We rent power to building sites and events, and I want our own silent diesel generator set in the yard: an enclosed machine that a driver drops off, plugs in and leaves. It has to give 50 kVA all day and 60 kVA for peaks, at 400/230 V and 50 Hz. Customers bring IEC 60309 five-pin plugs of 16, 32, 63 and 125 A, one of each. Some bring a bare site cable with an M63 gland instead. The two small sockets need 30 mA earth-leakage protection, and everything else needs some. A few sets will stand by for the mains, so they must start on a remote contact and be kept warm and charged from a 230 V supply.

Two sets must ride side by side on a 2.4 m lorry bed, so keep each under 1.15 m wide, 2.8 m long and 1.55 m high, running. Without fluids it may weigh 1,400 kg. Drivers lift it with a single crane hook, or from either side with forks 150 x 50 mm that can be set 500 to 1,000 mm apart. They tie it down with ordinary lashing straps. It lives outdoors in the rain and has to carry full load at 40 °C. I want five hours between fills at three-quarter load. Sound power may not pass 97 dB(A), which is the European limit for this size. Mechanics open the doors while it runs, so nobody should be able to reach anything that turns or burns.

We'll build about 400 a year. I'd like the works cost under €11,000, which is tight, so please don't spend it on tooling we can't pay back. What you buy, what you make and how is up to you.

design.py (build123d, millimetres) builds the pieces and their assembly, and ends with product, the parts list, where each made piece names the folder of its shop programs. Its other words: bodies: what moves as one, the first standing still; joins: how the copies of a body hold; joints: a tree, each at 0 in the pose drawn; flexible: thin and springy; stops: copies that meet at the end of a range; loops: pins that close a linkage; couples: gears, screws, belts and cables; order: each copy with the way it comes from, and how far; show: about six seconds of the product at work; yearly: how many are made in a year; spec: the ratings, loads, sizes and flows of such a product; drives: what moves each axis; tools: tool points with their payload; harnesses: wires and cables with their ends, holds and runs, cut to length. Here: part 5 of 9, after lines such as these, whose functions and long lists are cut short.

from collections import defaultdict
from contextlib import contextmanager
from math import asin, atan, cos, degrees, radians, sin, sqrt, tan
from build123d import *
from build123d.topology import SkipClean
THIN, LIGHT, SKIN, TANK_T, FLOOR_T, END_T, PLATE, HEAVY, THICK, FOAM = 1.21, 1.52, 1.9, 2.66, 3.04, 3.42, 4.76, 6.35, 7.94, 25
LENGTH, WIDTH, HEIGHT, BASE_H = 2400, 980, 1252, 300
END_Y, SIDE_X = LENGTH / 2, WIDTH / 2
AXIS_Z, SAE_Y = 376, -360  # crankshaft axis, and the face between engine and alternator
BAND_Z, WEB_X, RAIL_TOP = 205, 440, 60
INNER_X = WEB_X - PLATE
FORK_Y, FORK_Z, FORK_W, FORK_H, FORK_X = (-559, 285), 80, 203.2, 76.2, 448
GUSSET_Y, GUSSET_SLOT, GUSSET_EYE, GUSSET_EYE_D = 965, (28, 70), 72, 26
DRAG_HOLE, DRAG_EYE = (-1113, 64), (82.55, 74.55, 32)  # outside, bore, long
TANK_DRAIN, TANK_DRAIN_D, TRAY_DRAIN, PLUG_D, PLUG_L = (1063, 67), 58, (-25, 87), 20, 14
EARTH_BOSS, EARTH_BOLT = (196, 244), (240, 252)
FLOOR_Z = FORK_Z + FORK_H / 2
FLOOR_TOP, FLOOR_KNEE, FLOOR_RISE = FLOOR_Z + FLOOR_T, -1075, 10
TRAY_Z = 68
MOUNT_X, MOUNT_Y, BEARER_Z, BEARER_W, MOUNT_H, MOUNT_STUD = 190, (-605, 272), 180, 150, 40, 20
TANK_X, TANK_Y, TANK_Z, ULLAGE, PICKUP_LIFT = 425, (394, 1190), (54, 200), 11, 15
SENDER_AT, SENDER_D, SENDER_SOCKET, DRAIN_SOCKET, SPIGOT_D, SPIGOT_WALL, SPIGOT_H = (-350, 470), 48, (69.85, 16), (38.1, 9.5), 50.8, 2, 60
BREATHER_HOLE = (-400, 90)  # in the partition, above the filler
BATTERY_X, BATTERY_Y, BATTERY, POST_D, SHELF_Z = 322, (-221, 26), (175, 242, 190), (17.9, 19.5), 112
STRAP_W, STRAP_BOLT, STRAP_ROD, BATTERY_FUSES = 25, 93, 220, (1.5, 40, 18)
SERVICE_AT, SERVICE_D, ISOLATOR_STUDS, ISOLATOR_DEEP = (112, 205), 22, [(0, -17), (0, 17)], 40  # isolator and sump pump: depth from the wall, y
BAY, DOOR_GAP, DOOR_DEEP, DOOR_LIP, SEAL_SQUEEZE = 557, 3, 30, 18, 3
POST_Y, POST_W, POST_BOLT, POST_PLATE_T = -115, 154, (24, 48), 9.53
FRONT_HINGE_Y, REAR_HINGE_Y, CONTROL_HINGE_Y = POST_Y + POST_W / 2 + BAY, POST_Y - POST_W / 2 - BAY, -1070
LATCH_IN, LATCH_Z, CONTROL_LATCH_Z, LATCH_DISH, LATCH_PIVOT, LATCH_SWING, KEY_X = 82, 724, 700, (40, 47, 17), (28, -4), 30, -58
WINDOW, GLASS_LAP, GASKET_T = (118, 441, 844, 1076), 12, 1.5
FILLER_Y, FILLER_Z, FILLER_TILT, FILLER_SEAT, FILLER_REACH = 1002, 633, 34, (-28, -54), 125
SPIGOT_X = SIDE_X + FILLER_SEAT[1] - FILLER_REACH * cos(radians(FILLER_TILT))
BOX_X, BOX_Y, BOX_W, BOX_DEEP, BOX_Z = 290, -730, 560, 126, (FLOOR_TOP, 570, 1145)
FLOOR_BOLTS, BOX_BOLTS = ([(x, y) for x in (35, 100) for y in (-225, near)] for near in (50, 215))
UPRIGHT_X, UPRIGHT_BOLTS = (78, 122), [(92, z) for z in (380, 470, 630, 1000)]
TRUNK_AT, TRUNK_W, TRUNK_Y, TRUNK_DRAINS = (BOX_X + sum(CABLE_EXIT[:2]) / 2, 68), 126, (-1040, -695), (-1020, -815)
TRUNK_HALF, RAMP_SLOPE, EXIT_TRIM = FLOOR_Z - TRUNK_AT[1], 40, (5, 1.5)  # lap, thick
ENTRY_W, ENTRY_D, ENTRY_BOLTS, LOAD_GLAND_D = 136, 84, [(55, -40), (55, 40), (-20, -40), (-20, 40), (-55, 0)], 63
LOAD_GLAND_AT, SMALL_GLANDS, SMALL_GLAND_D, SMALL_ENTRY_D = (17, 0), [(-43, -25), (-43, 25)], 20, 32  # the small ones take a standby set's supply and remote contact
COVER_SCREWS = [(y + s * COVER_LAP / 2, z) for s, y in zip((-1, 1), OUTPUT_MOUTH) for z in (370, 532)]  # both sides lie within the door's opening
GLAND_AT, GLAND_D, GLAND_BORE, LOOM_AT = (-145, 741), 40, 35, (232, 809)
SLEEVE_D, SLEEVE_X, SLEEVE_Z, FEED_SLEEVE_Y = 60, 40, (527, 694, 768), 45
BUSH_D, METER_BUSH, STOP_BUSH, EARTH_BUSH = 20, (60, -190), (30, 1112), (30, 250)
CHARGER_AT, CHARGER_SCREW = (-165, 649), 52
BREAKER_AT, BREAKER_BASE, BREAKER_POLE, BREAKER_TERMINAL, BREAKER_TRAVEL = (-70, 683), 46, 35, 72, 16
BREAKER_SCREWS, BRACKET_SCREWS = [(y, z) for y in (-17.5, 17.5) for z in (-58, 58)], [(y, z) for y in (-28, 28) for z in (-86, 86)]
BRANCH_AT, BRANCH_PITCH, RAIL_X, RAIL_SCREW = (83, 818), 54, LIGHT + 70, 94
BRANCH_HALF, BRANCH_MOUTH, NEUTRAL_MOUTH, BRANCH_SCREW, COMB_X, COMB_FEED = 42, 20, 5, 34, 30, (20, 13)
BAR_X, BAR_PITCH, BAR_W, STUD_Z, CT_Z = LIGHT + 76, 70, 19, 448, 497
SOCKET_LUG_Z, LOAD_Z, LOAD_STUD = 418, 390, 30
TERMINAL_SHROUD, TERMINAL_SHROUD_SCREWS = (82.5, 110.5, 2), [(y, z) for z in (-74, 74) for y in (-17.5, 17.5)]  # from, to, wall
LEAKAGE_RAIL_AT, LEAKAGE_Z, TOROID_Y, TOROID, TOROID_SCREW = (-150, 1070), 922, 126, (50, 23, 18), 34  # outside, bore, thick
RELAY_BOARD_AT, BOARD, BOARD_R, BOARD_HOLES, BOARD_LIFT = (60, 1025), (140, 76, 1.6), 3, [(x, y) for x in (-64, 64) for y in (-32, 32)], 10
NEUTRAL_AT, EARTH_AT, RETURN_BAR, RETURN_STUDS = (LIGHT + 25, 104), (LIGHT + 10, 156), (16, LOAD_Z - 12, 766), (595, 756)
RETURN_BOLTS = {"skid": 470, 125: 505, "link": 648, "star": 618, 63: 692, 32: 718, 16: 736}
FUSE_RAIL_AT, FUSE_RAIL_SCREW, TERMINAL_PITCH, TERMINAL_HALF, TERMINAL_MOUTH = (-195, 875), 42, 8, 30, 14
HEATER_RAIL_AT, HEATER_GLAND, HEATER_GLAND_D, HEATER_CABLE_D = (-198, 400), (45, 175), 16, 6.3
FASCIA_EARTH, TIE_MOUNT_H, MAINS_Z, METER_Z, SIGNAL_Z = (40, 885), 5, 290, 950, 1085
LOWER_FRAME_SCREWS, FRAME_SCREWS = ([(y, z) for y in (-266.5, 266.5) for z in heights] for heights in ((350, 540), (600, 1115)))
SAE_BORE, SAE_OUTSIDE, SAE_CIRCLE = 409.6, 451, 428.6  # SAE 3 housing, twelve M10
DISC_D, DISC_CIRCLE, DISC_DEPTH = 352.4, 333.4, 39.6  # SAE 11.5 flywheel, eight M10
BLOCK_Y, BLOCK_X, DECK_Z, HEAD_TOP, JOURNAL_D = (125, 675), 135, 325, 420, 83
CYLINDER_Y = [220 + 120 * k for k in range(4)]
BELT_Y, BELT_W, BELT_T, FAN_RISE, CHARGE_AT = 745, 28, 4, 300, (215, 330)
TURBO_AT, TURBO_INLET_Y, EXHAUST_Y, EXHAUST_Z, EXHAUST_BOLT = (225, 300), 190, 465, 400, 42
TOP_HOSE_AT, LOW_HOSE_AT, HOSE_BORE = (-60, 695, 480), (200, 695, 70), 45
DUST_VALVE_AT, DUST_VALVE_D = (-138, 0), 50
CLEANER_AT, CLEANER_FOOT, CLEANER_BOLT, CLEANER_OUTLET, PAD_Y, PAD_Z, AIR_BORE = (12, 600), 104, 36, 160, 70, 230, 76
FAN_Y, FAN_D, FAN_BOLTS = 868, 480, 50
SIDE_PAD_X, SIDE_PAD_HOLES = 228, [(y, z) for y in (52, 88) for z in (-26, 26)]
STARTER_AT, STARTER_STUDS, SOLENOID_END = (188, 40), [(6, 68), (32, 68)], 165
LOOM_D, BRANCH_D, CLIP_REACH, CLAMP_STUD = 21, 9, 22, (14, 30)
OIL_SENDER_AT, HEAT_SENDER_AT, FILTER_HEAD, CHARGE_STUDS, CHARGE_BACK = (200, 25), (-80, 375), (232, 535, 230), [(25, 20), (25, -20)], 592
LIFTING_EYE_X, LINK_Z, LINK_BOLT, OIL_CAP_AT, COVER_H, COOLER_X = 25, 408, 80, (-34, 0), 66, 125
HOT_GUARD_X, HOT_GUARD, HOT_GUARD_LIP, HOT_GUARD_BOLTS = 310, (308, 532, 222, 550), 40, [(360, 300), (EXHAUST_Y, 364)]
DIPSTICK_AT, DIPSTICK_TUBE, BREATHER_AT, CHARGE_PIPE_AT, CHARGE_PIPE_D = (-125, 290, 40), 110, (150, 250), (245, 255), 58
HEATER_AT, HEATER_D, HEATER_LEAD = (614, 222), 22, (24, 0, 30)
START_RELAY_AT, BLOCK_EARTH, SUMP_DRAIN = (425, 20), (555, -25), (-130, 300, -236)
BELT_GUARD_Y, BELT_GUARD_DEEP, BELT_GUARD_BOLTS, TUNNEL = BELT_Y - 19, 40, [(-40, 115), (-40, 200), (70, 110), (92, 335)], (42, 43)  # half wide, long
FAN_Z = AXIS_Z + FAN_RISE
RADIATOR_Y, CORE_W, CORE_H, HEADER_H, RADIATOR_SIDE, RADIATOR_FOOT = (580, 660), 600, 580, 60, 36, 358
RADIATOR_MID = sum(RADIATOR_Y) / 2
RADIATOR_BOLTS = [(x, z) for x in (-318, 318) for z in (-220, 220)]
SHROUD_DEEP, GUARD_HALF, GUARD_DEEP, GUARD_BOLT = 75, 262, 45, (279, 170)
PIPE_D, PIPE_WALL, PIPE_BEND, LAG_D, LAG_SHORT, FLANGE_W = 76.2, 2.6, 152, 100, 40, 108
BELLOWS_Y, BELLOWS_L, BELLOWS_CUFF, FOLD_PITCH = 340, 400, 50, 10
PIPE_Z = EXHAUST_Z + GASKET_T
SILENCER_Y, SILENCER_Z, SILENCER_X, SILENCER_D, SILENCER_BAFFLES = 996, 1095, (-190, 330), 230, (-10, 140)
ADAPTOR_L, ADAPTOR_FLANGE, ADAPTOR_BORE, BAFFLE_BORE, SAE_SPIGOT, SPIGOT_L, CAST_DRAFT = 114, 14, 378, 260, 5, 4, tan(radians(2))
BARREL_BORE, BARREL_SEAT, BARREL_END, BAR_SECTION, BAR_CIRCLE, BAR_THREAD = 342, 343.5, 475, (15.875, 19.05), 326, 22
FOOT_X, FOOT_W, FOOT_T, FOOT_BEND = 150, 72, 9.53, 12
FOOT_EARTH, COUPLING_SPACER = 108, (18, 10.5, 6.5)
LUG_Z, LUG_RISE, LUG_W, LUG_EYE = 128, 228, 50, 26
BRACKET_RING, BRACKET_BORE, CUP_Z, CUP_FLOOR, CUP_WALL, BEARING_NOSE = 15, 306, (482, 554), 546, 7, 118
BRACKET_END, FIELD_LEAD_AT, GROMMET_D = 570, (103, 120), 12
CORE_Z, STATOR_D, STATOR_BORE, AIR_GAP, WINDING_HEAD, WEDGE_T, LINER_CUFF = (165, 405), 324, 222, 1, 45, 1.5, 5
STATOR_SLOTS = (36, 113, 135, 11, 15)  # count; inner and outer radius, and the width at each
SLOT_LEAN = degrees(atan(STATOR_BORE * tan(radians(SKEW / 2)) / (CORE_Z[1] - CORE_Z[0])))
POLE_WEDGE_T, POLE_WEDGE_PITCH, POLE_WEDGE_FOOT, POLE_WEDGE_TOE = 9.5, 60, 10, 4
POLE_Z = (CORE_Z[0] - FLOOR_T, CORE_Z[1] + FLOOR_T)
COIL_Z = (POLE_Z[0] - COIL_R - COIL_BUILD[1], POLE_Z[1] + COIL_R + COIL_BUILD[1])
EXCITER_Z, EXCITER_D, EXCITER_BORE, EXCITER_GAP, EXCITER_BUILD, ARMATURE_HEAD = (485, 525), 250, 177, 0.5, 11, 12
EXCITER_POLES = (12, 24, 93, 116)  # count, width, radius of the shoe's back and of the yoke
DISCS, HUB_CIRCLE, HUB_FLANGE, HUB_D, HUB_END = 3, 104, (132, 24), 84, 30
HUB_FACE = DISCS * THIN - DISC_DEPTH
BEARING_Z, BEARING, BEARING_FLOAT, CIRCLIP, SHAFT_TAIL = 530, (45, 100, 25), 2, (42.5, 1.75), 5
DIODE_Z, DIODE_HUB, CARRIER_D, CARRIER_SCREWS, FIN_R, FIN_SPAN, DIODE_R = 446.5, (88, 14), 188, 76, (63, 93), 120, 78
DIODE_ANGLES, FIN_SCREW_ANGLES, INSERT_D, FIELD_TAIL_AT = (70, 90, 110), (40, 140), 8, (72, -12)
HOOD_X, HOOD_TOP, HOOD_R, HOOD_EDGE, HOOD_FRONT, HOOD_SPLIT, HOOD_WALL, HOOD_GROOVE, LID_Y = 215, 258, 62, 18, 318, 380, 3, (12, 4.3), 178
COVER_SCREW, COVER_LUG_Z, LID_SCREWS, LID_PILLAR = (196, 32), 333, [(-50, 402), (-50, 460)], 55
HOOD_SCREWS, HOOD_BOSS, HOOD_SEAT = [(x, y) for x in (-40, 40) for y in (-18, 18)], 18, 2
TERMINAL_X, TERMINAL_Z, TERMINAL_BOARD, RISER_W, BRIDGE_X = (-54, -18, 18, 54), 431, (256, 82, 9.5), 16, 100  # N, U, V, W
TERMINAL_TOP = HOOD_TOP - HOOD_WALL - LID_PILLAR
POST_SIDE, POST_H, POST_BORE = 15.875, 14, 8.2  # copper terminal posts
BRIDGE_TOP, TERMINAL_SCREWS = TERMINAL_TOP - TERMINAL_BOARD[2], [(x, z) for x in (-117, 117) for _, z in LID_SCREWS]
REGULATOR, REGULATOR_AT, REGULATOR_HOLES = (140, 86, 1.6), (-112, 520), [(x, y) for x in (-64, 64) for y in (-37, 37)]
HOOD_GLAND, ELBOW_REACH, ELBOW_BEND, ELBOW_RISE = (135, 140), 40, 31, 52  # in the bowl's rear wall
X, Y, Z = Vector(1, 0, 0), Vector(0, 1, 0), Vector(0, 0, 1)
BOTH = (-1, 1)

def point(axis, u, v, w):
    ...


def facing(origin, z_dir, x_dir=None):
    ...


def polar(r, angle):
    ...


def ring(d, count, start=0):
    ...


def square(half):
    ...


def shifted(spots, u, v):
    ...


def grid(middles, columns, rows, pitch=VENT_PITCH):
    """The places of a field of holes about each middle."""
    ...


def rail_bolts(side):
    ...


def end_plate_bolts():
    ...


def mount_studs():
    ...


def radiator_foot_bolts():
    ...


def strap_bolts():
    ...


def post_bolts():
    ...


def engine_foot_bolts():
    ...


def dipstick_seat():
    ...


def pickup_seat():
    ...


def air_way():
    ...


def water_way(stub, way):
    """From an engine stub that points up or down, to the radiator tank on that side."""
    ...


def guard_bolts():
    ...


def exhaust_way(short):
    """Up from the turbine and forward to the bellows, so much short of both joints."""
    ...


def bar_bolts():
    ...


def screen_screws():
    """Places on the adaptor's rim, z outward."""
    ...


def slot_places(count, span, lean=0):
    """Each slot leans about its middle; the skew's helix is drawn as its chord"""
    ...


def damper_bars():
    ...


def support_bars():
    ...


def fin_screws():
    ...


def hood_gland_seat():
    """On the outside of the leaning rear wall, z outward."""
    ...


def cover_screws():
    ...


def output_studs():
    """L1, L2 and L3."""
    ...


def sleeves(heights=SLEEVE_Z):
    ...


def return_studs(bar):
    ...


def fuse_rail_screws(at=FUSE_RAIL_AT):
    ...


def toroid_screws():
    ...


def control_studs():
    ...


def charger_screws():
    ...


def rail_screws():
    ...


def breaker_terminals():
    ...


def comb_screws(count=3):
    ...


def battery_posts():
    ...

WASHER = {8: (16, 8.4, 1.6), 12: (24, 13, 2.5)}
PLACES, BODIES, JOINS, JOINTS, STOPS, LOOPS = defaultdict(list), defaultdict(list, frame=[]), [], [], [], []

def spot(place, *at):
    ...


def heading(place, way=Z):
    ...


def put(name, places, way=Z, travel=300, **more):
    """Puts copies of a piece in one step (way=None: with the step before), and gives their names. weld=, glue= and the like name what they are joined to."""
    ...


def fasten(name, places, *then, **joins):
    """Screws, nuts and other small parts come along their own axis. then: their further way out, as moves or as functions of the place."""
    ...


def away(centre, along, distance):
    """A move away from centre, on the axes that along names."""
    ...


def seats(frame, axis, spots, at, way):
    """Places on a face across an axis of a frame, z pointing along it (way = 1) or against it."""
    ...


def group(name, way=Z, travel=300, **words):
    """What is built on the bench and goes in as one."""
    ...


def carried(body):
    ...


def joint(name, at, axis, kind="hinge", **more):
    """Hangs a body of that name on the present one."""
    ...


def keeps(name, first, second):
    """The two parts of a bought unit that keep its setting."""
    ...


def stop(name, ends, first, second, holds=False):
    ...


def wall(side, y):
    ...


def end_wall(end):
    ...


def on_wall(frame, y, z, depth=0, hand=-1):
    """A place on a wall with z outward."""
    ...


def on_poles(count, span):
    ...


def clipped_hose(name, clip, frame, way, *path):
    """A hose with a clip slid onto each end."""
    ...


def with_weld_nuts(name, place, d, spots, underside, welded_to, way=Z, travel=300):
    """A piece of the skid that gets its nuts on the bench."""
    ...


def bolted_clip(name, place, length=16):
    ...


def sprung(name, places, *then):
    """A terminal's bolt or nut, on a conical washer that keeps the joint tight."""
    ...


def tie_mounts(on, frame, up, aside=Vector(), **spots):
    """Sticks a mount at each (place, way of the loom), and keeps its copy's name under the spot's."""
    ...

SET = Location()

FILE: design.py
ENGINE = Pos(0, SAE_Y, AXIS_Z)
ALTERNATOR = ENGINE * Rot(90, 0, 0)
BOXES = Pos(BOX_X, BOX_Y)

# ---- Skid: all MIG welded, then coated
forks = put("Fork tube", [Pos(0, y, FORK_Z) for y in FORK_Y])
rails = {s: with_weld_nuts(name, Pos(s * WEB_X, 0), 8, [(s * x, y) for x, y in rail_bolts(s)], BASE_H - PLATE, forks, X * s)
         for s, name in ((-1, "Service side rail"), (1, "Control side rail"))}
both_rails = rails[-1] + rails[1]
put("Drain nut", facing((INNER_X, *TRAY_DRAIN), -X, Y), -X, 20, weld=rails[1])
for s in BOTH:
    with group(f"spreader plate {len(PLACES['Spreader plate']) + 1}", X * -s, 100):
        spreader = put("Spreader plate", wall(s, POST_Y) * Pos(0, 0, BASE_H - PLATE), weld=rails[s])
        fasten("Weld nut M12", seats(wall(s, POST_Y), "z", post_bolts(), BASE_H - PLATE - THICK, -1), weld=spreader)
    put("Service bracket", wall(s, SERVICE_AT[1]) * Pos(0, 0, BASE_H - PLATE), X * -s, 100, weld=rails[s])
drip_tray = put("Drip tray", Pos(0, sum(FORK_Y) / 2, TRAY_Z), -Z, 200, weld=forks + both_rails)
trunk = Pos(point("y", *TRUNK_AT, 0))
cable_entry = trunk * facing((0, TRUNK_Y[0], 0), -Y, X)
with group("floor", -Y, 900):  # gets its nuts and the trunk on the bench
    floor = put("Floor", SET, weld=forks[:1] + both_rails)
    fasten("Weld nut M6", seats(SET, "z", shifted(FLOOR_BOLTS, BOX_X, BOX_Y), FLOOR_Z, -1), weld=floor)
    with group("cable trunk", -Z, 150):
        trunk_shell = put("Cable trunk", trunk, weld=floor)
        put("Trunk ramp", trunk * Pos(0, TRUNK_Y[1] - 2 * FLOOR_T, TRUNK_HALF) * Rot(RAMP_SLOPE, 0, 0), Z, 120, weld=trunk_shell)
        put("Entry frame", cable_entry, -Y, 30, weld=trunk_shell + floor)
put("Box upright", [BOXES * Pos(0, s * (BOX_W + HEAVY) / 2) for s in BOTH], -X, 100, weld=floor + rails[1])
with group("tank", Y, 900):  # finished and leak-tested on the bench
    tank = Pos(0, sum(TANK_Y) / 2, TANK_Z[0])
    trough = put("Tank trough", tank)
    put("Tank baffle", tank, weld=trough)
    tank_sides = put("Tank side", [Pos(s * (TANK_X - TANK_T / 2), 0) * tank for s in BOTH], weld=trough)
    for s, tank_side in zip(BOTH, tank_sides):
        put("Drain socket", seats(SET, "x", [TANK_DRAIN], s * TANK_X, s), X * s, 80, weld=[tank_side])
    tank_lid = put("Tank lid", Pos(0, sum(TANK_Y) / 2, TANK_Z[1]), weld=trough + tank_sides)
    put("Tank spigot", Pos(SPIGOT_X, FILLER_Y, TANK_Z[1] - TANK_T - ULLAGE), weld=tank_lid)
    put("Sender socket", Pos(*SENDER_AT, TANK_Z[1]), weld=tank_lid)
JOINS += [[*tank_lid, rail_copy, "weld"] for rail_copy in both_rails]
for end, name in ((-1, "Rear end plate"), (1, "Front end plate")):
    with_weld_nuts(name, end_wall(end), 8, end_plate_bolts(), BASE_H - END_T, both_rails, Y * end)
fasten("Weld nut M8", seats(end_wall(-1), "y", [EARTH_BOLT], END_T, 1), weld=["Rear end plate-1"])
put("Earth boss", seats(end_wall(-1), "y", [EARTH_BOSS], 0, -1), -Y, 40, solder=["Rear end plate-1"])  # silver brazed by torch and masked
for s in BOTH:
    put("Gusset", [Pos(s * WEB_X, k * GUSSET_Y) * Rot(0, 0, 90 - 90 * s) for k in BOTH], X * s, 80, weld=rails[s])
    put("Drag eye", seats(SET, "x", [DRAG_HOLE], s * WEB_X, s), X * s, 80, weld=rails[s])
    for end in BOTH:
        put("Skid nose", Pos(s * (SIDE_X + INNER_X) / 2, end * END_Y) * Rot(0, 0, 90 - 90 * end), X * s, 80, weld=rails[s])
# side, hinge seam, and the way that the door runs from it along the wall's own y
DOORS = {"alternator door": (-1, REAR_HINGE_Y, 1), "pump door": (-1, FRONT_HINGE_Y, -1), "battery door": (1, FRONT_HINGE_Y, 1), "control door": (1, CONTROL_HINGE_Y, -1)}
OPENINGS = {name: wall(s, y) * Pos(0, hand * BAY / 2) for name, (s, y, hand) in DOORS.items()}
LATCHES = {name: on_wall(wall(s, y), hand * (BAY - LATCH_IN), CONTROL_LATCH_Z if name == "control door" else LATCH_Z, hand=hand) for name, (s, y, hand) in DOORS.items()}
sills = {name: put("Door sill", place, weld=rails[DOORS[name][0]]) for name, place in OPENINGS.items()}
with_weld_nuts("Alternator bearer", Pos(0, MOUNT_Y[0], BEARER_Z), 12, mount_studs(), -HEAVY, floor)
with_weld_nuts("Engine bearer", Pos(0, MOUNT_Y[1], BEARER_Z), 12, mount_studs(), -HEAVY, forks[1:])
with_weld_nuts("Radiator bearer", Pos(0, RADIATOR_MID, BASE_H), 8, radiator_foot_bolts(), -END_T, tank_lid)
battery_bay = Pos(BATTERY_X, sum(BATTERY_Y) / 2, SHELF_Z)
shelf = with_weld_nuts("Battery shelf", battery_bay, 8, strap_bolts(), -END_T, drip_tray, (Z * 10 - X).normalized())
put("Battery stop", [Pos(BATTERY_X, sum(BATTERY_Y) / 2 + k * (BATTERY_Y[1] - BATTERY_Y[0]), SHELF_Z) for k in (-1, 0, 1)], weld=shelf)
fasten("Drain plug", [*seats(SET, "x", [TANK_DRAIN], -TANK_X - DRAIN_SOCKET[1], -1), *seats(SET, "x", [TANK_DRAIN], TANK_X + DRAIN_SOCKET[1], 1), *seats(SET, "x", [TRAY_DRAIN], WEB_X, 1)])
put("Fuel sender", Pos(*SENDER_AT, TANK_Z[1] + SENDER_SOCKET[1]))
skid_earth, = seats(end_wall(-1), "y", [EARTH_BOSS], END_T, 1)
sprung("Nut M10", [skid_earth])
fasten("Washer M8", seats(end_wall(-1), "y", [EARTH_BOLT], 0, -1))
fasten("Bolt M8x16", seats(end_wall(-1), "y", [EARTH_BOLT], -WASHER[8][2], -1))
put("Entry gasket", cable_entry * Pos(0, 0, HEAVY), -Y, 200)
gland_seat = cable_entry * Pos(0, 0, HEAVY + GASKET_T)
with group("gland plate", -Y, 200):
    put("Gland plate", gland_seat)
    for name, spots in (("Blanking plug", [LOAD_GLAND_AT]), ("Small blanking plug", SMALL_GLANDS)):
        fasten(name, seats(gland_seat, "z", spots, FLOOR_T, 1))
        fasten(f"{name} nut", seats(gland_seat, "z", spots, 0, -1))
fasten("Bolt M6x12", seats(gland_seat, "z", ENTRY_BOLTS, FLOOR_T, 1))
tie_mounts(floor, SET, Z, floor_near=((262, -755, FLOOR_TOP), Y))
tie_mounts(rails[-1], SET, X, rail_rear=((-INNER_X, -80, 170), Y), rail_front=((-INNER_X, 160, 170), Y))
tie_mounts(rails[1], SET, Z, -X, **{f"heater_{name}": ((WEB_X + 18, y, BAND_Z + PLATE), Y) for name, y in (("rear", -290), ("middle", -100), ("front", 90))})
tie_mounts(rails[1], SET, -X, **{f"minus_{name}": ((SIDE_X - PLATE, y, 240), Y) for name, y in (("rear", -240), ("front", 20))})
pump_seat, isolator_seat = (Pos(s * (SIDE_X - SERVICE_AT[0]), SERVICE_AT[1], BASE_H - 2 * PLATE) for s in BOTH)
put("Sump pump", pump_seat * Pos(0, 0, PLATE), Z, 60)
fasten("Service nut", seats(pump_seat, "z", [(0, 0)], 0, -1), Z * -25, X * 100)
isolator = put("Battery isolator", isolator_seat, path=[Z * -30, X * -100])
fasten("Service nut", [isolator_seat * Pos(0, 0, PLATE)])
with joint("battery isolator", isolator_seat.position, Z, range=[0, 90]):  # its stops and detent lie inside the switch
    keeps("battery isolator", put("Isolator key", isolator_seat, Z, 30), isolator)
isolator_studs = seats(isolator_seat, "z", ISOLATOR_STUDS, -ISOLATOR_DEEP, -1)
fasten("Nut M8", isolator_studs, X * -100)
mounts = [(s * MOUNT_X, y) for y in MOUNT_Y for s in BOTH]
fasten("Rubber mount", seats(SET, "z", mounts, BEARER_Z, 1))
batteries = put("Battery", [Pos(BATTERY_X, y, SHELF_Z) for y in BATTERY_Y])
fasten("Battery rod", seats(battery_bay, "z", strap_bolts(), STRAP_ROD - 12, 1))  # set with thread locker
put("Battery strap", [Pos(BATTERY_X, y, SHELF_Z + BATTERY[2]) for y in BATTERY_Y])
fasten("Locking nut M8", seats(battery_bay, "z", strap_bolts(), BATTERY[2] + PLATE, 1))

# ---- Engine and alternator, coupled on the bench and lowered onto the mounts
# Every screw on the rotor, the engine and the mounts goes in with thread locker, but for terminals and the hot exhaust flanges; it is no join here
with group("power unit", Z, 800):
    block = put("Engine block", ENGINE)
    for name in ("Flywheel housing", "Oil sump", "Turbocharger", "Aftercooler", "Injection pump", "Breather hose"):
        put(name, ENGINE, None)
    put("Rocker cover", [ENGINE * Pos(0, y, HEAD_TOP) for y in CYLINDER_Y], None)
    put("Oil filler cap", ENGINE * Pos(0, CYLINDER_Y[3], HEAD_TOP) * Pos(*OIL_CAP_AT, COVER_H), None)
    put("Dipstick", ENGINE * dipstick_seat(), None)
    put("Charge hose", ENGINE * Pos(*CHARGE_PIPE_AT, TURBO_AT[1] + 100), None)
    put("Engine lifting eye", [ENGINE * Pos(LIFTING_EYE_X, y - 10 * s, HEAD_TOP) * Rot(0, 0, 90 - 90 * s) for s, y in zip(BOTH, BLOCK_Y)], None)
    put("Tension link", ENGINE * Pos(0, BLOCK_Y[1] - 10, LINK_Z), None)
    put("Oil filter", ENGINE * Pos(184, 535, 215), None)
    put("Fuel filter", ENGINE * Pos(-152, 222, 316), None)
    starter = ENGINE * Pos(point("y", *STARTER_AT, BLOCK_Y[0]))
    put("Starter motor", starter, None)
    charge, fan = ENGINE * Pos(CHARGE_AT[0], 0, CHARGE_AT[1]), ENGINE * Pos(0, 0, FAN_RISE)
    put("Charging alternator", charge, None)
    with joint("crankshaft", ENGINE.position, -Y):
        put("Crankshaft", ENGINE, None)
    with joint("charging rotor", spot(charge, 0, BELT_Y, 0), -Y):
        put("Charging pulley", charge, None)
    with joint("fan", spot(fan, 0, BELT_Y, 0), -Y):
        put("Fan pulley", fan, None)
    put("Belt guard back", ENGINE * Pos(0, BELT_GUARD_Y), Y, 160)
    fasten("Guard pillar", seats(ENGINE, "y", BELT_GUARD_BOLTS, BELT_GUARD_Y + LIGHT, 1))
    put("Fan belt", ENGINE * Pos(0, BELT_Y), in_place="wound")  # laid over the pulleys with the tension link slack
    belt_front = ENGINE * Pos(0, BELT_GUARD_Y + BELT_GUARD_DEEP + 2 * LIGHT)
    for s, name in zip(BOTH, ("Narrow belt guard", "Belt guard")):
        with group(name.lower(), path=[Y * (BELT_GUARD_DEEP + 2), X * 120 * s]):
            half = put(name, belt_front)
            put("Spacer guard", belt_front * Pos(0, TUNNEL[1] / 2, FAN_RISE) * Rot(0, 90 - 90 * s, 0), Y, 20, weld=half)
    fasten("Bolt M8x12", seats(belt_front, "y", BELT_GUARD_BOLTS, 0, 1))
    with carried("fan"):
        put("Engine fan", fan * Pos(0, FAN_Y), Y, 60)
        fasten("Bolt M8x20", seats(fan, "y", ring(FAN_BOLTS, 4), FAN_Y + 6, 1))
    put("Speed pickup", ENGINE * pickup_seat(), heading(pickup_seat()), 40)
    fasten("Oil pressure sender", seats(ENGINE, "x", [OIL_SENDER_AT], -BLOCK_X, -1))
    fasten("Coolant sender", seats(ENGINE, "y", [HEAT_SENDER_AT], BLOCK_Y[0] + 10, -1), Y * -12)
    put("Coolant heater", ENGINE * facing((COOLER_X, *HEATER_AT), X, -Z), X, 200)
    for s in BOTH:
        foot = put("Engine foot", Pos(s * BLOCK_X, MOUNT_Y[1], AXIS_Z) * Rot(0, 0, 90 - 90 * s), X * s, 100)
        fasten("Bolt M12x30", seats(ENGINE, "x", engine_foot_bolts(), s * (BLOCK_X + THICK), s))
    tie_mounts(foot, SET, X, heater_foot=((BLOCK_X + THICK, MOUNT_Y[1], AXIS_Z + 2), Z))
    # The alternator is built upright, the rotor lowered into it, and tested; a transit strap holds the discs to the adaptor until both spigots enter.
    with group("alternator", -Y, 100):
        with group("stator", -Y, 600):
            core = put("Stator core", ALTERNATOR)
            bars = [bar for at in slot_places(6, CORE_Z) for bar in put("Landing bar", ALTERNATOR * at, heading(ALTERNATOR * at, X), 30, weld=core)]
            barrel = put("Barrel", ALTERNATOR, -Y, 380, weld=bars)
            put("Lifting lug", ALTERNATOR * Pos(0, 0, LUG_Z), Z, 50, weld=barrel)
            for s in BOTH:
                put("Alternator foot", ALTERNATOR * Pos(0, 0, SAE_Y - MOUNT_Y[0]) * Rot(0, 90 - 90 * s, 0), X * s, 100, weld=barrel)
                put("Cover lug", ALTERNATOR * Pos(0, 0, COVER_LUG_Z + PLATE / 2) * Rot(0, 90 - 90 * s, 0), X * s, 50, weld=barrel)
            for s, name in zip(BOTH, ("Regulator bracket", "Terminal bracket")):
                with group(name.lower()):
                    leg = put(name, ALTERNATOR, weld=barrel)
                    fasten("Clinch nut M5", seats(ALTERNATOR, "y", [at for at in TERMINAL_SCREWS if at[0] * s > 0], BRIDGE_TOP - FLOOR_T, -1), press=leg)
                    if s < 0:
                        fasten("Clinch nut M4", seats(ALTERNATOR, "y", shifted(REGULATOR_HOLES, *REGULATOR_AT), BRIDGE_TOP - FLOOR_T, -1), press=leg)
            stator_slots = [ALTERNATOR * at for at in slot_places(STATOR_SLOTS[0], CORE_Z, SLOT_LEAN)]
            # glue: set in the impregnating resin; the coils lie in all 36 liners
            for at in stator_slots:
                put("Slot liner", at, -heading(at), 310, glue=core)
            winding = put("Stator winding", ALTERNATOR, in_place="wound", glue=["Slot liner-1"])
            for at in stator_slots:
                put("Slot wedge", at, -heading(at), 310, glue=winding)
            for x in TERMINAL_X:
                with group(f"terminal {len(PLACES['Terminal riser']) + 1}", Z, 120):
                    terminal = put("Terminal riser", ALTERNATOR * Pos(x, 0), solder=winding)  # riser, stud and post are silver brazed by torch
                    put("Terminal stud", seats(ALTERNATOR, "y", [(x, TERMINAL_Z)], BRIDGE_TOP - TANK_T, -1), -Z, 40, solder=terminal)
                    put("Terminal post", ALTERNATOR * facing((x, BRIDGE_TOP, TERMINAL_Z), Y, X), Z, 40, solder=terminal)
            put("Adaptor", ALTERNATOR, Y, 40)
            fasten("Bolt M8x35", seats(ALTERNATOR, "z", bar_bolts(), ADAPTOR_L - ADAPTOR_FLANGE, -1))
        with group("end bracket", -Y, 120):
            bracket = put("End bracket", ALTERNATOR)
            put("Bearing ring seal", ALTERNATOR * Pos(0, 0, BEARING_Z + BEARING[2] / 2), Y, 80, press=["Bearing outer ring-1", *bracket])  # lies squeezed in its groove
            with group("exciter field", Y, 90):
                exciter = put("Exciter stator", ALTERNATOR, press=bracket)
                put("Exciter magnet", [ALTERNATOR * Rot(0, 0, a) for a in (0, 180)], Y, 50, glue=exciter)
                wraps = put("Exciter wrap", on_poles(EXCITER_POLES[0], EXCITER_Z), in_place="wound", glue=exciter)  # set in the impregnating resin
                coils = put("Exciter coil", on_poles(EXCITER_POLES[0], EXCITER_Z), in_place="wound")
                JOINS += [[coil, wrap, "glue"] for coil, wrap in zip(coils, wraps)]
            put("Lead grommet", ALTERNATOR * Pos(*polar(*FIELD_LEAD_AT), CUP_Z[1]), -Y, 50, press=bracket)
        fasten("Bolt M8x35", seats(ALTERNATOR, "z", bar_bolts(), BARREL_END + BRACKET_RING, 1))
        with carried("crankshaft"):
            with group("rotor", Y, 650):
                shaft = put("Rotor shaft", ALTERNATOR)
                put("Core key", ALTERNATOR, Z, 30)
                # press: heated and shrunk on; glue: set in the impregnating resin
                with group("poles", -Y, 450):
                    poles = put("Rotor core", ALTERNATOR, press=shaft)
                    cage = put("Damper bar", seats(ALTERNATOR, "z", damper_bars(), POLE_Z[0] - 3, 1), -Y, 270)
                    for z, way in ((POLE_Z[0], Y), (CORE_Z[1], -Y)):
                        put("Damper plate", ALTERNATOR * Pos(0, 0, z), way, 20, solder=cage)  # silver brazed by torch
                    put("Coil support bar", seats(ALTERNATOR, "z", support_bars(), COIL_Z[0], 1), -Y, 320, glue=poles)
                    for core_end, coil_end, way in zip(POLE_Z, COIL_Z, (Y, -Y)):
                        for k, place in enumerate(on_poles(4, (core_end, coil_end))):
                            put("Coil keeper", place, None if k else way, 40, glue=[f"Pole wrap-{k + 1}"])
                    wraps = put("Pole wrap", on_poles(4, CORE_Z), in_place="wound", glue=poles)
                    coils = put("Field coil", on_poles(4, CORE_Z), in_place="wound")
                    JOINS += [[coil, wrap, "glue"] for coil, wrap in zip(coils, wraps)]
                    for s in (-1, 0, 1):
                        wedges = put("Pole wedge", [ALTERNATOR * Rot(0, 0, 90 * k) * Pos(0, 0, sum(CORE_Z) / 2 + s * POLE_WEDGE_PITCH) for k in range(4)], -Y, 270)
                        JOINS += [[wedge, coil, "glue"] for wedge, coil in zip(wedges, coils)]
                rectifier = ALTERNATOR * Pos(0, 0, DIODE_Z)
                fins = [rectifier * Rot(0, 0, a) for a in (0, 180)]
                with group("rectifier", -Y, 130):
                    put("Rectifier hub", rectifier, press=shaft)
                    carrier = put("Rectifier carrier", rectifier, Y, 20)
                    fasten("Pan screw M5x16", seats(rectifier, "z", ring(CARRIER_SCREWS, 4), -HEAVY, -1))
                    fasten("Carrier insert", [at for fin in fins for at in seats(fin, "z", fin_screws(), -HEAVY, -1)], press=carrier)
                    put("Rectifier fin", fins, -Y, 30)
                    put("Surge varistor", rectifier * Pos(0, 0, PLATE), -Y, 30)
                    for fin, name, tabs in zip(fins, ("Forward diode", "Reverse diode"), ((0, 0.5), (0.5, 0))):
                        fasten("Pan screw M5x12", [fin * Pos(*at, PLATE + tab) for at, tab in zip(fin_screws(), tabs)])
                        fasten(name, [fin * Rot(0, 0, a) * Pos(DIODE_R, 0, PLATE) for a in DIODE_ANGLES])
                with group("exciter armature", -Y, 100):
                    armature = put("Exciter rotor", ALTERNATOR, press=shaft)
                    put("Exciter armature", ALTERNATOR, in_place="wound", glue=armature)
                put("Shaft key", ALTERNATOR, Z, 30)
                put("Rotor fan", ALTERNATOR * Rot(0, 0, 90), Y, 150, press=shaft)
                put("Drive hub", ALTERNATOR * Rot(0, 0, 90), Y, 90, press=shaft)
                for k in range(DISCS):
                    put("Drive disc", ALTERNATOR * Pos(0, 0, HUB_FACE - (k + 1) * THIN), Y, 20)
                put("Disc pressure plate", ALTERNATOR * Pos(0, 0, -DISC_DEPTH - PLATE), Y, 20)
                fasten("Bolt M12x30", seats(ALTERNATOR, "z", ring(HUB_CIRCLE, 6), -DISC_DEPTH - PLATE, -1))
                put("Bearing inner ring", ALTERNATOR * Pos(0, 0, BEARING_Z), -Y, 40, press=shaft)
                with carried("frame"):
                    put("Bearing outer ring", ALTERNATOR * Pos(0, 0, BEARING_Z), None)
                put("Bearing circlip", ALTERNATOR * Pos(0, 0, BEARING_Z + BEARING[2]), -Y, 20, snap=shaft)
        put("Terminal board", ALTERNATOR)
        fasten("Pan screw M5x16", seats(ALTERNATOR, "y", TERMINAL_SCREWS, TERMINAL_TOP, 1))
        line_studs = seats(ALTERNATOR, "y", [(x, TERMINAL_Z) for x in TERMINAL_X], BRIDGE_TOP + POST_H, 1)
        sprung("Nut M8", line_studs)
        fasten("Lid pillar", seats(ALTERNATOR, "y", LID_SCREWS, TERMINAL_TOP, 1))
        fasten("Board pillar", seats(ALTERNATOR, "y", shifted(REGULATOR_HOLES, *REGULATOR_AT), BRIDGE_TOP, 1))
        regulator = ALTERNATOR * facing(point("y", *REGULATOR_AT, BRIDGE_TOP + BOARD_LIFT), Y, X)
        put("Regulator board", regulator)
        fasten("Pan screw M4x8", seats(regulator, "z", REGULATOR_HOLES, REGULATOR[2], 1))
        elbow = ALTERNATOR * hood_gland_seat()
        with group("terminal box", -Y, 220):
            put("Terminal box", ALTERNATOR)
            put("Conduit elbow", elbow, heading(elbow), 20)
            fasten("Conduit gland nut", seats(elbow, "z", [(0, 0)], -HOOD_WALL, -1))
            hood_gland, = fasten("Conduit gland", seats(elbow, "y", [(0, ELBOW_REACH)], ELBOW_RISE, 1))
        fasten("Pan screw M6x12", seats(ALTERNATOR, "z", HOOD_SCREWS, BRACKET_END + HOOD_SEAT, 1))
        put("Terminal box front", ALTERNATOR, path=[Y * 60, Z * 300])
        fasten("Pan screw M5x10", seats(ALTERNATOR, "z", cover_screws(), COVER_LUG_Z - HOOD_WALL, -1), Y * 20)
    fasten("Bolt M10x30", seats(ALTERNATOR, "z", ring(SAE_CIRCLE, 12, 15), ADAPTOR_FLANGE, 1), away(ALTERNATOR, X + Z, 80))
    with carried("crankshaft"):
        for k, at in enumerate(seats(ALTERNATOR, "z", ring(DISC_CIRCLE, 8), HUB_FACE, 1)):
            window = spot(ALTERNATOR, *polar(SAE_OUTSIDE / 2 + 40, 60 * round(0.75 * k)), HUB_FACE) - at.position  # in between the adaptor's ribs
            fasten("Coupling spacer", [at], Y * -70, window)
            fasten("Bolt M10x30", [at * Pos(0, 0, COUPLING_SPACER[2])], Y * -60, window)
    for s in BOTH:
        put("Fan screen", ALTERNATOR * Pos(0, 0, ADAPTOR_L / 2) * Rot(0, 90 - 90 * s, 0), X * s, 260)
    fasten("Pan screw M5x10", [ALTERNATOR * at * Pos(0, 0, THIN) for at in screen_screws()])
for mount, thick in zip(mounts, (FOOT_T, FOOT_T, THICK, THICK)):
    fasten("Washer M12", seats(SET, "z", [mount], BEARER_Z + MOUNT_H + thick, 1), away(SET, X, 160))
    fasten("Bolt M12x25", seats(SET, "z", [mount], BEARER_Z + MOUNT_H + thick + 2.5, 1), away(SET, X, 160))

# ---- Battery clamps, earth bolts and the loom's clip
lugs = []
for battery, y in zip(batteries, BATTERY_Y):
    for name, post_at in zip(("Minus clamp", "Plus clamp"), shifted(battery_posts(), BATTERY_X, y)):
        place = Pos(*post_at, SHELF_Z + BATTERY[2] - 20)
        put(name, place, path=[Z * 21, X * 40, Z * 100], clamp=[battery])
        lugs.append(place * Pos(CLAMP_STUD[0], 0, CLAMP_STUD[1]))
put("Battery fuses", lugs[3], path=[Z * 18, X * 150])
lugs[3] *= Pos(0, 0, BATTERY_FUSES[0])
fasten("Nut M8", lugs)
starter_studs = seats(starter, "y", STARTER_STUDS, SOLENOID_END, 1)
fasten("Nut M8", starter_studs)
charge_studs = seats(charge, "y", CHARGE_STUDS, CHARGE_BACK, -1)
fasten("Nut M6", charge_studs)
far_pad, pad = (seats(ENGINE, "x", SIDE_PAD_HOLES, s * SIDE_PAD_X, s) for s in BOTH)
fasten("Bolt M8x12", [pad[2], far_pad[2]])
block_earth, = seats(ENGINE, "x", [BLOCK_EARTH], BLOCK_X, 1)
(spare_earth,), (foot_earth,) = (seats(SET, "x", [(MOUNT_Y[0], AXIS_Z - FOOT_EARTH)], s * (FOOT_X + FOOT_T), s) for s in BOTH)
sprung("Bolt M8x16", [block_earth, foot_earth], X * 180)
sprung("Bolt M8x16", [spare_earth], X * -180)
bolted_clip("Starter relay", ENGINE * facing((BLOCK_X, *START_RELAY_AT), X, Y))
bolted_clip("Loom clip", facing(pad[3].position, X, Z))
bolted_clip("Branch clip", facing(far_pad[3].position, -X, Z))
bolted_clip("Branch clip", ENGINE * facing(FILTER_HEAD, X, Y))

# ---- Intake
put("Cleaner bracket", ENGINE)
for s in BOTH:
    bolted_clip("Branch clip", ENGINE * facing((s * CLEANER_BOLT, PAD_Y, PAD_Z + HEAVY), Z, Y), 20)
clipped_hose("Air hose", "Air hose clip", ENGINE, air_way(), Y * -60)
cleaner = ENGINE * Pos(0, *CLEANER_AT)
put("Air cleaner", cleaner, -X, 200)
dust_valve = put("Dust valve", cleaner * Pos(*DUST_VALVE_AT), None)
fasten("Bolt M8x20", seats(ENGINE, "z", [(s * CLEANER_BOLT, CLEANER_AT[0]) for s in BOTH], CLEANER_AT[1] - CLEANER_FOOT - HEAVY, -1))
put("Dust valve clip", cleaner * Pos(*DUST_VALVE_AT, -104) * Rot(0, 0, 150), -Z, 80, clamp=dust_valve)

# ---- Cooling
clipped_hose("Top hose", "Water hose clip", ENGINE, water_way(TOP_HOSE_AT, 1), Z * 60)
clipped_hose("Bottom hose", "Water hose clip", ENGINE, water_way(LOW_HOSE_AT, -1), Z * -27, X * 150)
cooler = Pos(0, RADIATOR_Y[0], FAN_Z)
with group("radiator", Y, 200):
    put("Radiator", cooler)
    with group("shroud", -Y, 60):
        shroud = put("Fan shroud", cooler)
        fasten("Clinch nut M6", seats(cooler, "y", guard_bolts(), LIGHT - SHROUD_DEEP, 1), press=shroud)
    fasten("Bolt M8x16", seats(cooler, "y", RADIATOR_BOLTS, -LIGHT, -1))
fasten("Bolt M8x16", seats(SET, "z", shifted(radiator_foot_bolts(), 0, RADIATOR_MID), BASE_H + 5, 1))
for s in BOTH:
    put("Fan guard", cooler * Pos(0, -SHROUD_DEEP) * Rot(0, 90 - 90 * s, 0), X * s)
fasten("Bolt M6x12", seats(cooler, "y", guard_bolts(), -SHROUD_DEEP - LIGHT, -1))

# ---- Exhaust as far as the partition
turbine = ENGINE * Pos(TURBO_AT[0], EXHAUST_Y, EXHAUST_Z)
riser = ENGINE * Pos(TURBO_AT[0], EXHAUST_Y, PIPE_Z)
bellows = facing((TURBO_AT[0], BELLOWS_Y, SILENCER_Z), Y, X)
put("Exhaust gasket", turbine)
with group("exhaust pipe"):
    exhaust = put("Exhaust pipe", riser)
    put("Pipe flange", riser, -Z, 20, weld=exhaust)
    put("Pipe flange", bellows * Pos(0, 0, -GASKET_T - THICK), Y, 20, weld=exhaust)
fasten("Bolt M8x20", seats(riser, "z", square(EXHAUST_BOLT), THICK, 1), away(riser, Y, 25), X * 150)
put("Exhaust gasket", bellows * Pos(0, 0, -GASKET_T))
put("Exhaust bellows", bellows)
fasten("Bolt M8x20", seats(bellows, "z", square(EXHAUST_BOLT), -GASKET_T - THICK, -1), away(bellows, X, 60))
jacket = put("Bellows jacket", bellows * Pos(0, 0, LAG_SHORT), in_place="wound")
put("Lagging band", [bellows * Pos(0, 0, z) for z in (LAG_SHORT + 7, BELLOWS_L - LAG_SHORT - 7)], in_place="wound", clamp=jacket)
jacket = [half for s in BOTH for half in put("Flange jacket", bellows * Rot(0, 0, 90 - 90 * s), X * s, 100)]
put("Lagging band", [bellows * Pos(0, 0, z) for z in (7 - GASKET_T - LAG_SHORT, LAG_SHORT - 7)], in_place="wound", clamp=jacket)
lagging = put("Pipe lagging", riser, in_place="wound")
lag_start, _, lag_end = exhaust_way(LAG_SHORT + 7)
put("Lagging band", [riser * Pos(lag_start), riser * facing(lag_end, Y, X)], in_place="wound", clamp=lagging)
put("Turbine guard", ENGINE * Pos(HOT_GUARD_X, 0), X)
fasten("Bolt M8x12", seats(ENGINE, "x", HOT_GUARD_BOLTS, HOT_GUARD_X + LIGHT, 1))
partition = Pos(0, RADIATOR_Y[1], FAN_Z)
put("Partition", partition, Y, 230)
fasten("Bolt M8x16", seats(partition, "y", [at for at in RADIATOR_BOLTS if at[1] < 0], LIGHT, 1))
put("Tank breather", seats(partition, "y", [BREATHER_HOLE], LIGHT, 1), Y, 40)
fasten("Lock nut", seats(partition, "y", [BREATHER_HOLE], 0, -1), Y * -15)

# ---- Output box and control box
front = BOXES * Pos(BOX_DEEP, 0)

with group("output box", Z, 950):
    output_box = put("Output box", BOXES)
    fasten("Clinch nut M6", seats(BOXES, "z", BOX_BOLTS, BOX_Z[1] - LIGHT, -1), press=output_box)
    fasten("Clinch nut M5", seats(BOXES, "x", LOWER_FRAME_SCREWS, BOX_DEEP - 2 * LIGHT, -1), away(BOXES, Y, -40), press=output_box)
    put("Cable bush", seats(BOXES, "y", [EARTH_BUSH], -BOX_W / 2, -1), -Y, 20, press=output_box)
    tie_mounts(output_box, BOXES, X, earth_near=((LIGHT, 130, EARTH_BUSH[1]), Y), earth_far=((LIGHT, -150, EARTH_BUSH[1]), Y),
               inlet_near=((LIGHT, 120, MAINS_Z), Y), inlet_far=((LIGHT, -105, MAINS_Z), Y))
    put("Clinch stud", seats(BOXES, "x", fuse_rail_screws(HEATER_RAIL_AT), 0, 1), -X, 20, press=output_box)
    fasten("Heater gland", seats(BOXES, "y", [HEATER_GLAND], BOX_W / 2, 1))
    fasten("Heater gland nut", seats(BOXES, "y", [HEATER_GLAND], BOX_W / 2 - LIGHT, -1))
    put("Output apron", front, X, weld=output_box)
fasten("Bolt M6x12", seats(BOXES, "z", FLOOR_BOLTS, BOX_Z[0] + LIGHT, 1), Z * 230, X * 200)
put("Exit trim", BOXES, in_place="wound", clamp=output_box)  # a strip, pushed onto the edges all round
with group("control box", Z, 500):
    control_box = put("Control box", BOXES)
    fasten("Clinch nut M5", seats(BOXES, "x", FRAME_SCREWS, BOX_DEEP - 2 * LIGHT, -1), away(BOXES, Y, -40), press=control_box)
    put("Board standoff", seats(BOXES, "x", shifted(BOARD_HOLES, *RELAY_BOARD_AT), 0, 1), -X, 20, press=control_box)
    put("Clinch stud", seats(BOXES, "x", control_studs(), 0, 1), -X, 20, press=control_box)
    put("Earth stud", seats(BOXES, "x", return_studs(EARTH_AT), 0, 1), -X, 30, press=control_box)
    for name, at in (("Conduit gland", GLAND_AT), ("Loom gland", LOOM_AT)):
        fasten(name, seats(BOXES, "x", [at], 0, -1))
        fasten(f"{name} nut", seats(BOXES, "x", [at], LIGHT, 1))
    put("Cable bush", seats(BOXES, "y", [STOP_BUSH], BOX_W / 2, 1), Y, 20, press=control_box)
    tie_mounts(control_box, BOXES, X, foot=((LIGHT, -241, 670), Z), side=((LIGHT, -241, 790), Z), engine=((LIGHT, LOOM_AT[0], 950), Z), stop_side=((LIGHT, 200, STOP_BUSH[1]), Y),
               **{name: ((LIGHT, y, METER_Z), Y) for name, y in (("fuses_side", -130), ("charger", -35), ("meter_hinge", 80))},
               neutral=((LIGHT, -72, 808), Y), **{f"feed_L{k + 2}": ((LIGHT, FEED_SLEEVE_Y + 10 + 26 * k, 700), Z) for k in (-1, 0, 1)},
               **{name: ((LIGHT, y, SIGNAL_Z), Y) for name, y in (("board_side", -15), ("signal_hinge", 60))})
    tie_mounts(control_box, BOXES, X, **{f"leak_{name}": ((LIGHT, y, LEAKAGE_Z), Y) for name, y in (("relay", -105), ("board", -5), ("turn", 85))},
               leak_bars=((LIGHT, TOROID_Y + 4, 800), Z))
    fasten("Neutral insulator", seats(BOXES, "x", return_studs(NEUTRAL_AT), LIGHT, 1))
    put("Earth spacer", seats(BOXES, "x", return_studs(EARTH_AT), LIGHT, 1), X, 30)
    for name, (x, y) in (("neutral bar", NEUTRAL_AT), ("earth bar", EARTH_AT)):
        with group(name, path=[X * 14, Z * -220]):
            bar = put("Return bar", BOXES * Pos(x, y))
            put("Load stud", seats(BOXES, "x", [(y, LOAD_Z)], x, 1), -X, LOAD_STUD + 2, press=bar)
    fasten("Bolt M5x16", seats(BOXES, "x", return_studs(NEUTRAL_AT), NEUTRAL_AT[0] + HEAVY, 1))
    fasten("Nut M5", seats(BOXES, "x", return_studs(EARTH_AT), EARTH_AT[0] + HEAVY, 1))
fasten("Bolt M6x12", seats(BOXES, "z", BOX_BOLTS, BOX_Z[1] + LIGHT, 1))
for s in BOTH:
    fasten("Bolt M6x12", seats(BOXES, "y", UPRIGHT_BOLTS, s * (BOX_W / 2 - LIGHT), -s), Y * -30 * s, X * 200)
put("Battery charger", BOXES * Pos(LIGHT, *CHARGER_AT), X)
fasten("Pan screw M5x10", seats(BOXES, "x", charger_screws(), 0, -1))
breaker_place = BOXES * Pos(0, *BREAKER_AT)
with group("breaker bracket", X):
    breaker_bracket = put("Breaker bracket", breaker_place)
    fasten("Clinch nut M4", seats(breaker_place, "x", BREAKER_SCREWS, BREAKER_BASE - SKIN, -1), press=breaker_bracket)
fasten("Nut M5", seats(breaker_place, "x", BRACKET_SCREWS, LIGHT + SKIN, 1))
breaker = put("Main breaker", breaker_place * Pos(BREAKER_BASE, 0), X)
with joint("main breaker", spot(breaker_place, BREAKER_BASE + 76, 0, 0), Z, "slide", range=[0, BREAKER_TRAVEL]):  # a toggle that snaps over on an arc
    stop("main breaker", (0, BREAKER_TRAVEL), put("Breaker handle", breaker_place * Pos(BREAKER_BASE, 0, -BREAKER_TRAVEL / 2), None), breaker, holds=True)
fasten("Pan screw M4x16", seats(breaker_place, "x", BREAKER_SCREWS, BREAKER_BASE + 12, 1))
# the charger's supply and the controller's L1, L2, L3 and N; the site's 230 V and its remote-start contact
terminal_rows = {FUSE_RAIL_AT: ("Fuse", "Neutral", "Earth", "Fuse", "Fuse", "Fuse", "Neutral"), HEATER_RAIL_AT: ("Inlet fuse", "Inlet neutral", "Inlet earth", "Start", "Start"), LEAKAGE_RAIL_AT: ()}
for at, kinds in terminal_rows.items():
    fuse_rail = put("Fuse rail", BOXES * Pos(LIGHT, *at), X)
    fasten("Nut M5", seats(BOXES, "x", fuse_rail_screws(at), LIGHT + 1, 1))
    for kind, place in zip(kinds, grid([at], len(kinds), 1, TERMINAL_PITCH)):
        put(f"{kind} terminal", BOXES * Pos(LIGHT + 7.5, *place), X, 150, snap=fuse_rail)
put("Leakage relay", BOXES * Pos(LIGHT + 7.5, *LEAKAGE_RAIL_AT), X, 150, snap=fuse_rail)
for k in (0, 2, 1):
    y, z = output_studs()[k]
    with group(f"busbar L{k + 1}", path=[Z * -55, X * 150]):
        bar = put("Middle busbar" if k == 1 else "Outer busbar", BOXES * Pos(BAR_X + FLOOR_T / 2, y, z) * Rot(0, 0, 180 * (k == 2)))
        put("Current transformer", BOXES * Pos(BAR_X + FLOOR_T / 2, y, CT_Z), -Z, 90, clamp=bar)
        put("Load stud", seats(BOXES, "x", [(y, LOAD_Z)], BAR_X, 1), -X, LOAD_STUD + 2, press=bar)
sprung("Bolt M8x20", seats(breaker_place, "x", breaker_terminals()[:3], BAR_X + FLOOR_T, 1))
line_terminals = seats(breaker_place, "x", breaker_terminals()[3:], BAR_X, 1)
sprung("Bolt M8x16", line_terminals)
put("Bar insulator", seats(BOXES, "x", output_studs(), LIGHT, 1), path=[Y * BAR_PITCH / 2, X * 150])
fasten("Bolt M8x16", seats(BOXES, "x", output_studs(), 0, -1))
output_seats = seats(BOXES, "x", output_studs(), BAR_X + FLOOR_T, 1)
output_bolts = sprung("Bolt M8x20", output_seats)  # 12 of thread over bar, lug and washer
socket_lugs = [(y, SOCKET_LUG_Z) for y, _ in output_studs()]
socket_seats = seats(BOXES, "x", socket_lugs, BAR_X, -1)
socket_bolts = fasten("Bolt M8x20", socket_seats, Y * BAR_PITCH / 2, X * 150)
sprung("Nut M8", seats(BOXES, "x", socket_lugs, BAR_X + FLOOR_T, 1))
load_seats = [BOXES * facing((x, y, LOAD_Z), X) for x, y in [*[(BAR_X + FLOOR_T, y) for y, _ in output_studs()], *shifted((NEUTRAL_AT, EARTH_AT), HEAVY, 0)]]  # L1, L2, L3, N, PE
fasten("Washer M8", load_seats)
sprung("Nut M8", [at * Pos(0, 0, WASHER[8][2]) for at in load_seats])
neutral_seats, earth_seats = ({use: seats(BOXES, "x", [(y, z)], x + HEAVY + SKIN * (use == "link"), 1)[0] for use, z in RETURN_BOLTS.items()} for x, y in (NEUTRAL_AT, EARTH_AT))
put("Neutral link", BOXES * Pos(HEAVY, 0, RETURN_BOLTS["link"]), X)
put("Leakage transformer", BOXES * Pos(LIGHT, TOROID_Y, RETURN_BOLTS["link"]), None)
fasten("Nut M5", seats(BOXES, "x", toroid_screws(), LIGHT + 3, 1))
sprung("Bolt M6x12", [*[at for use, at in neutral_seats.items() if use != "skid"], *earth_seats.values()])
put("Rail pillar", seats(BOXES, "x", rail_screws(), LIGHT, 1), X)
branch_rail = put("DIN rail", BOXES * Pos(RAIL_X, *BRANCH_AT), X)
fasten("Bolt M5x10", seats(BOXES, "x", rail_screws(), RAIL_X + 1, 1))
for k, amps in enumerate((63, 32, 16)):
    put(f"Branch breaker {amps} A", BOXES * Pos(RAIL_X + 7.5, BRANCH_AT[0] + (k - 1) * BRANCH_PITCH, BRANCH_AT[1]), X, 100, snap=branch_rail)
put("Comb busbar", BOXES * Pos(RAIL_X + 7.5, BRANCH_AT[0], BRANCH_AT[1] + BRANCH_HALF), path=[Z * 14, X * 100])
fasten("Pan screw M5x8", seats(BOXES, "x", shifted(comb_screws(9), *BRANCH_AT), RAIL_X + 7.5 + COMB_X + 8.75, 1))
relays = BOXES * facing((BOARD_LIFT, *RELAY_BOARD_AT), X, Y)
put("Relay board", relays, X)
fasten("Pan screw M4x8", seats(relays, "z", BOARD_HOLES, BOARD[2], 1))
put("Cable sleeve", seats(BOXES, "y", sleeves(SLEEVE_Z[:1]), BOX_W / 2, 1), Y, 30, press=output_box)
put("Cable sleeve", seats(BOXES, "y", sleeves(SLEEVE_Z[1:]), BOX_W / 2, 1), Y, 30, press=control_box)
put("Cable sleeve", seats(BOXES, "z", [(SLEEVE_X, FEED_SLEEVE_Y)], BOX_Z[1] + LIGHT, 1), path=[Z * 10, X * 150], press=control_box)
boxes_fitted, = put("Cable bush", seats(BOXES, "z", [METER_BUSH], BOX_Z[1] + LIGHT, 1), path=[Z * 10, X * 150], press=control_box)
# The main leads are drawn through conduit and elbow one by one, and bolted at both ends before the lid goes on.
lid_fitted, = put("Terminal box lid", ALTERNATOR, path=[Z * 50, X * -110, Z * 60])
fasten("Pan screw M5x12", seats(ALTERNATOR, "y", LID_SCREWS, HOOD_TOP, 1))
put("Line shroud", breaker_place * Pos(BREAKER_BASE, 0), X, 150)
put("Load shroud", breaker_place * Pos(BREAKER_BASE, 0), X, 150)
fasten("Pan screw M4x8", seats(breaker_place, "x", TERMINAL_SHROUD_SCREWS, BREAKER_BASE + 68 + TERMINAL_SHROUD[2], 1))
with group("output box frame", path=[X * 15, Z * 20, X * 200]):
    output_frame = put("Output box frame", front)
    fasten("Clinch nut M5", seats(front, "x", COVER_SCREWS, -LIGHT, -1), press=output_frame)
fasten("Pan screw M5x10", seats(front, "x", LOWER_FRAME_SCREWS, 0, 1))
put("Output cover", front, X)
fasten("Pan screw M5x10", seats(front, "x", COVER_SCREWS, LIGHT, 1))
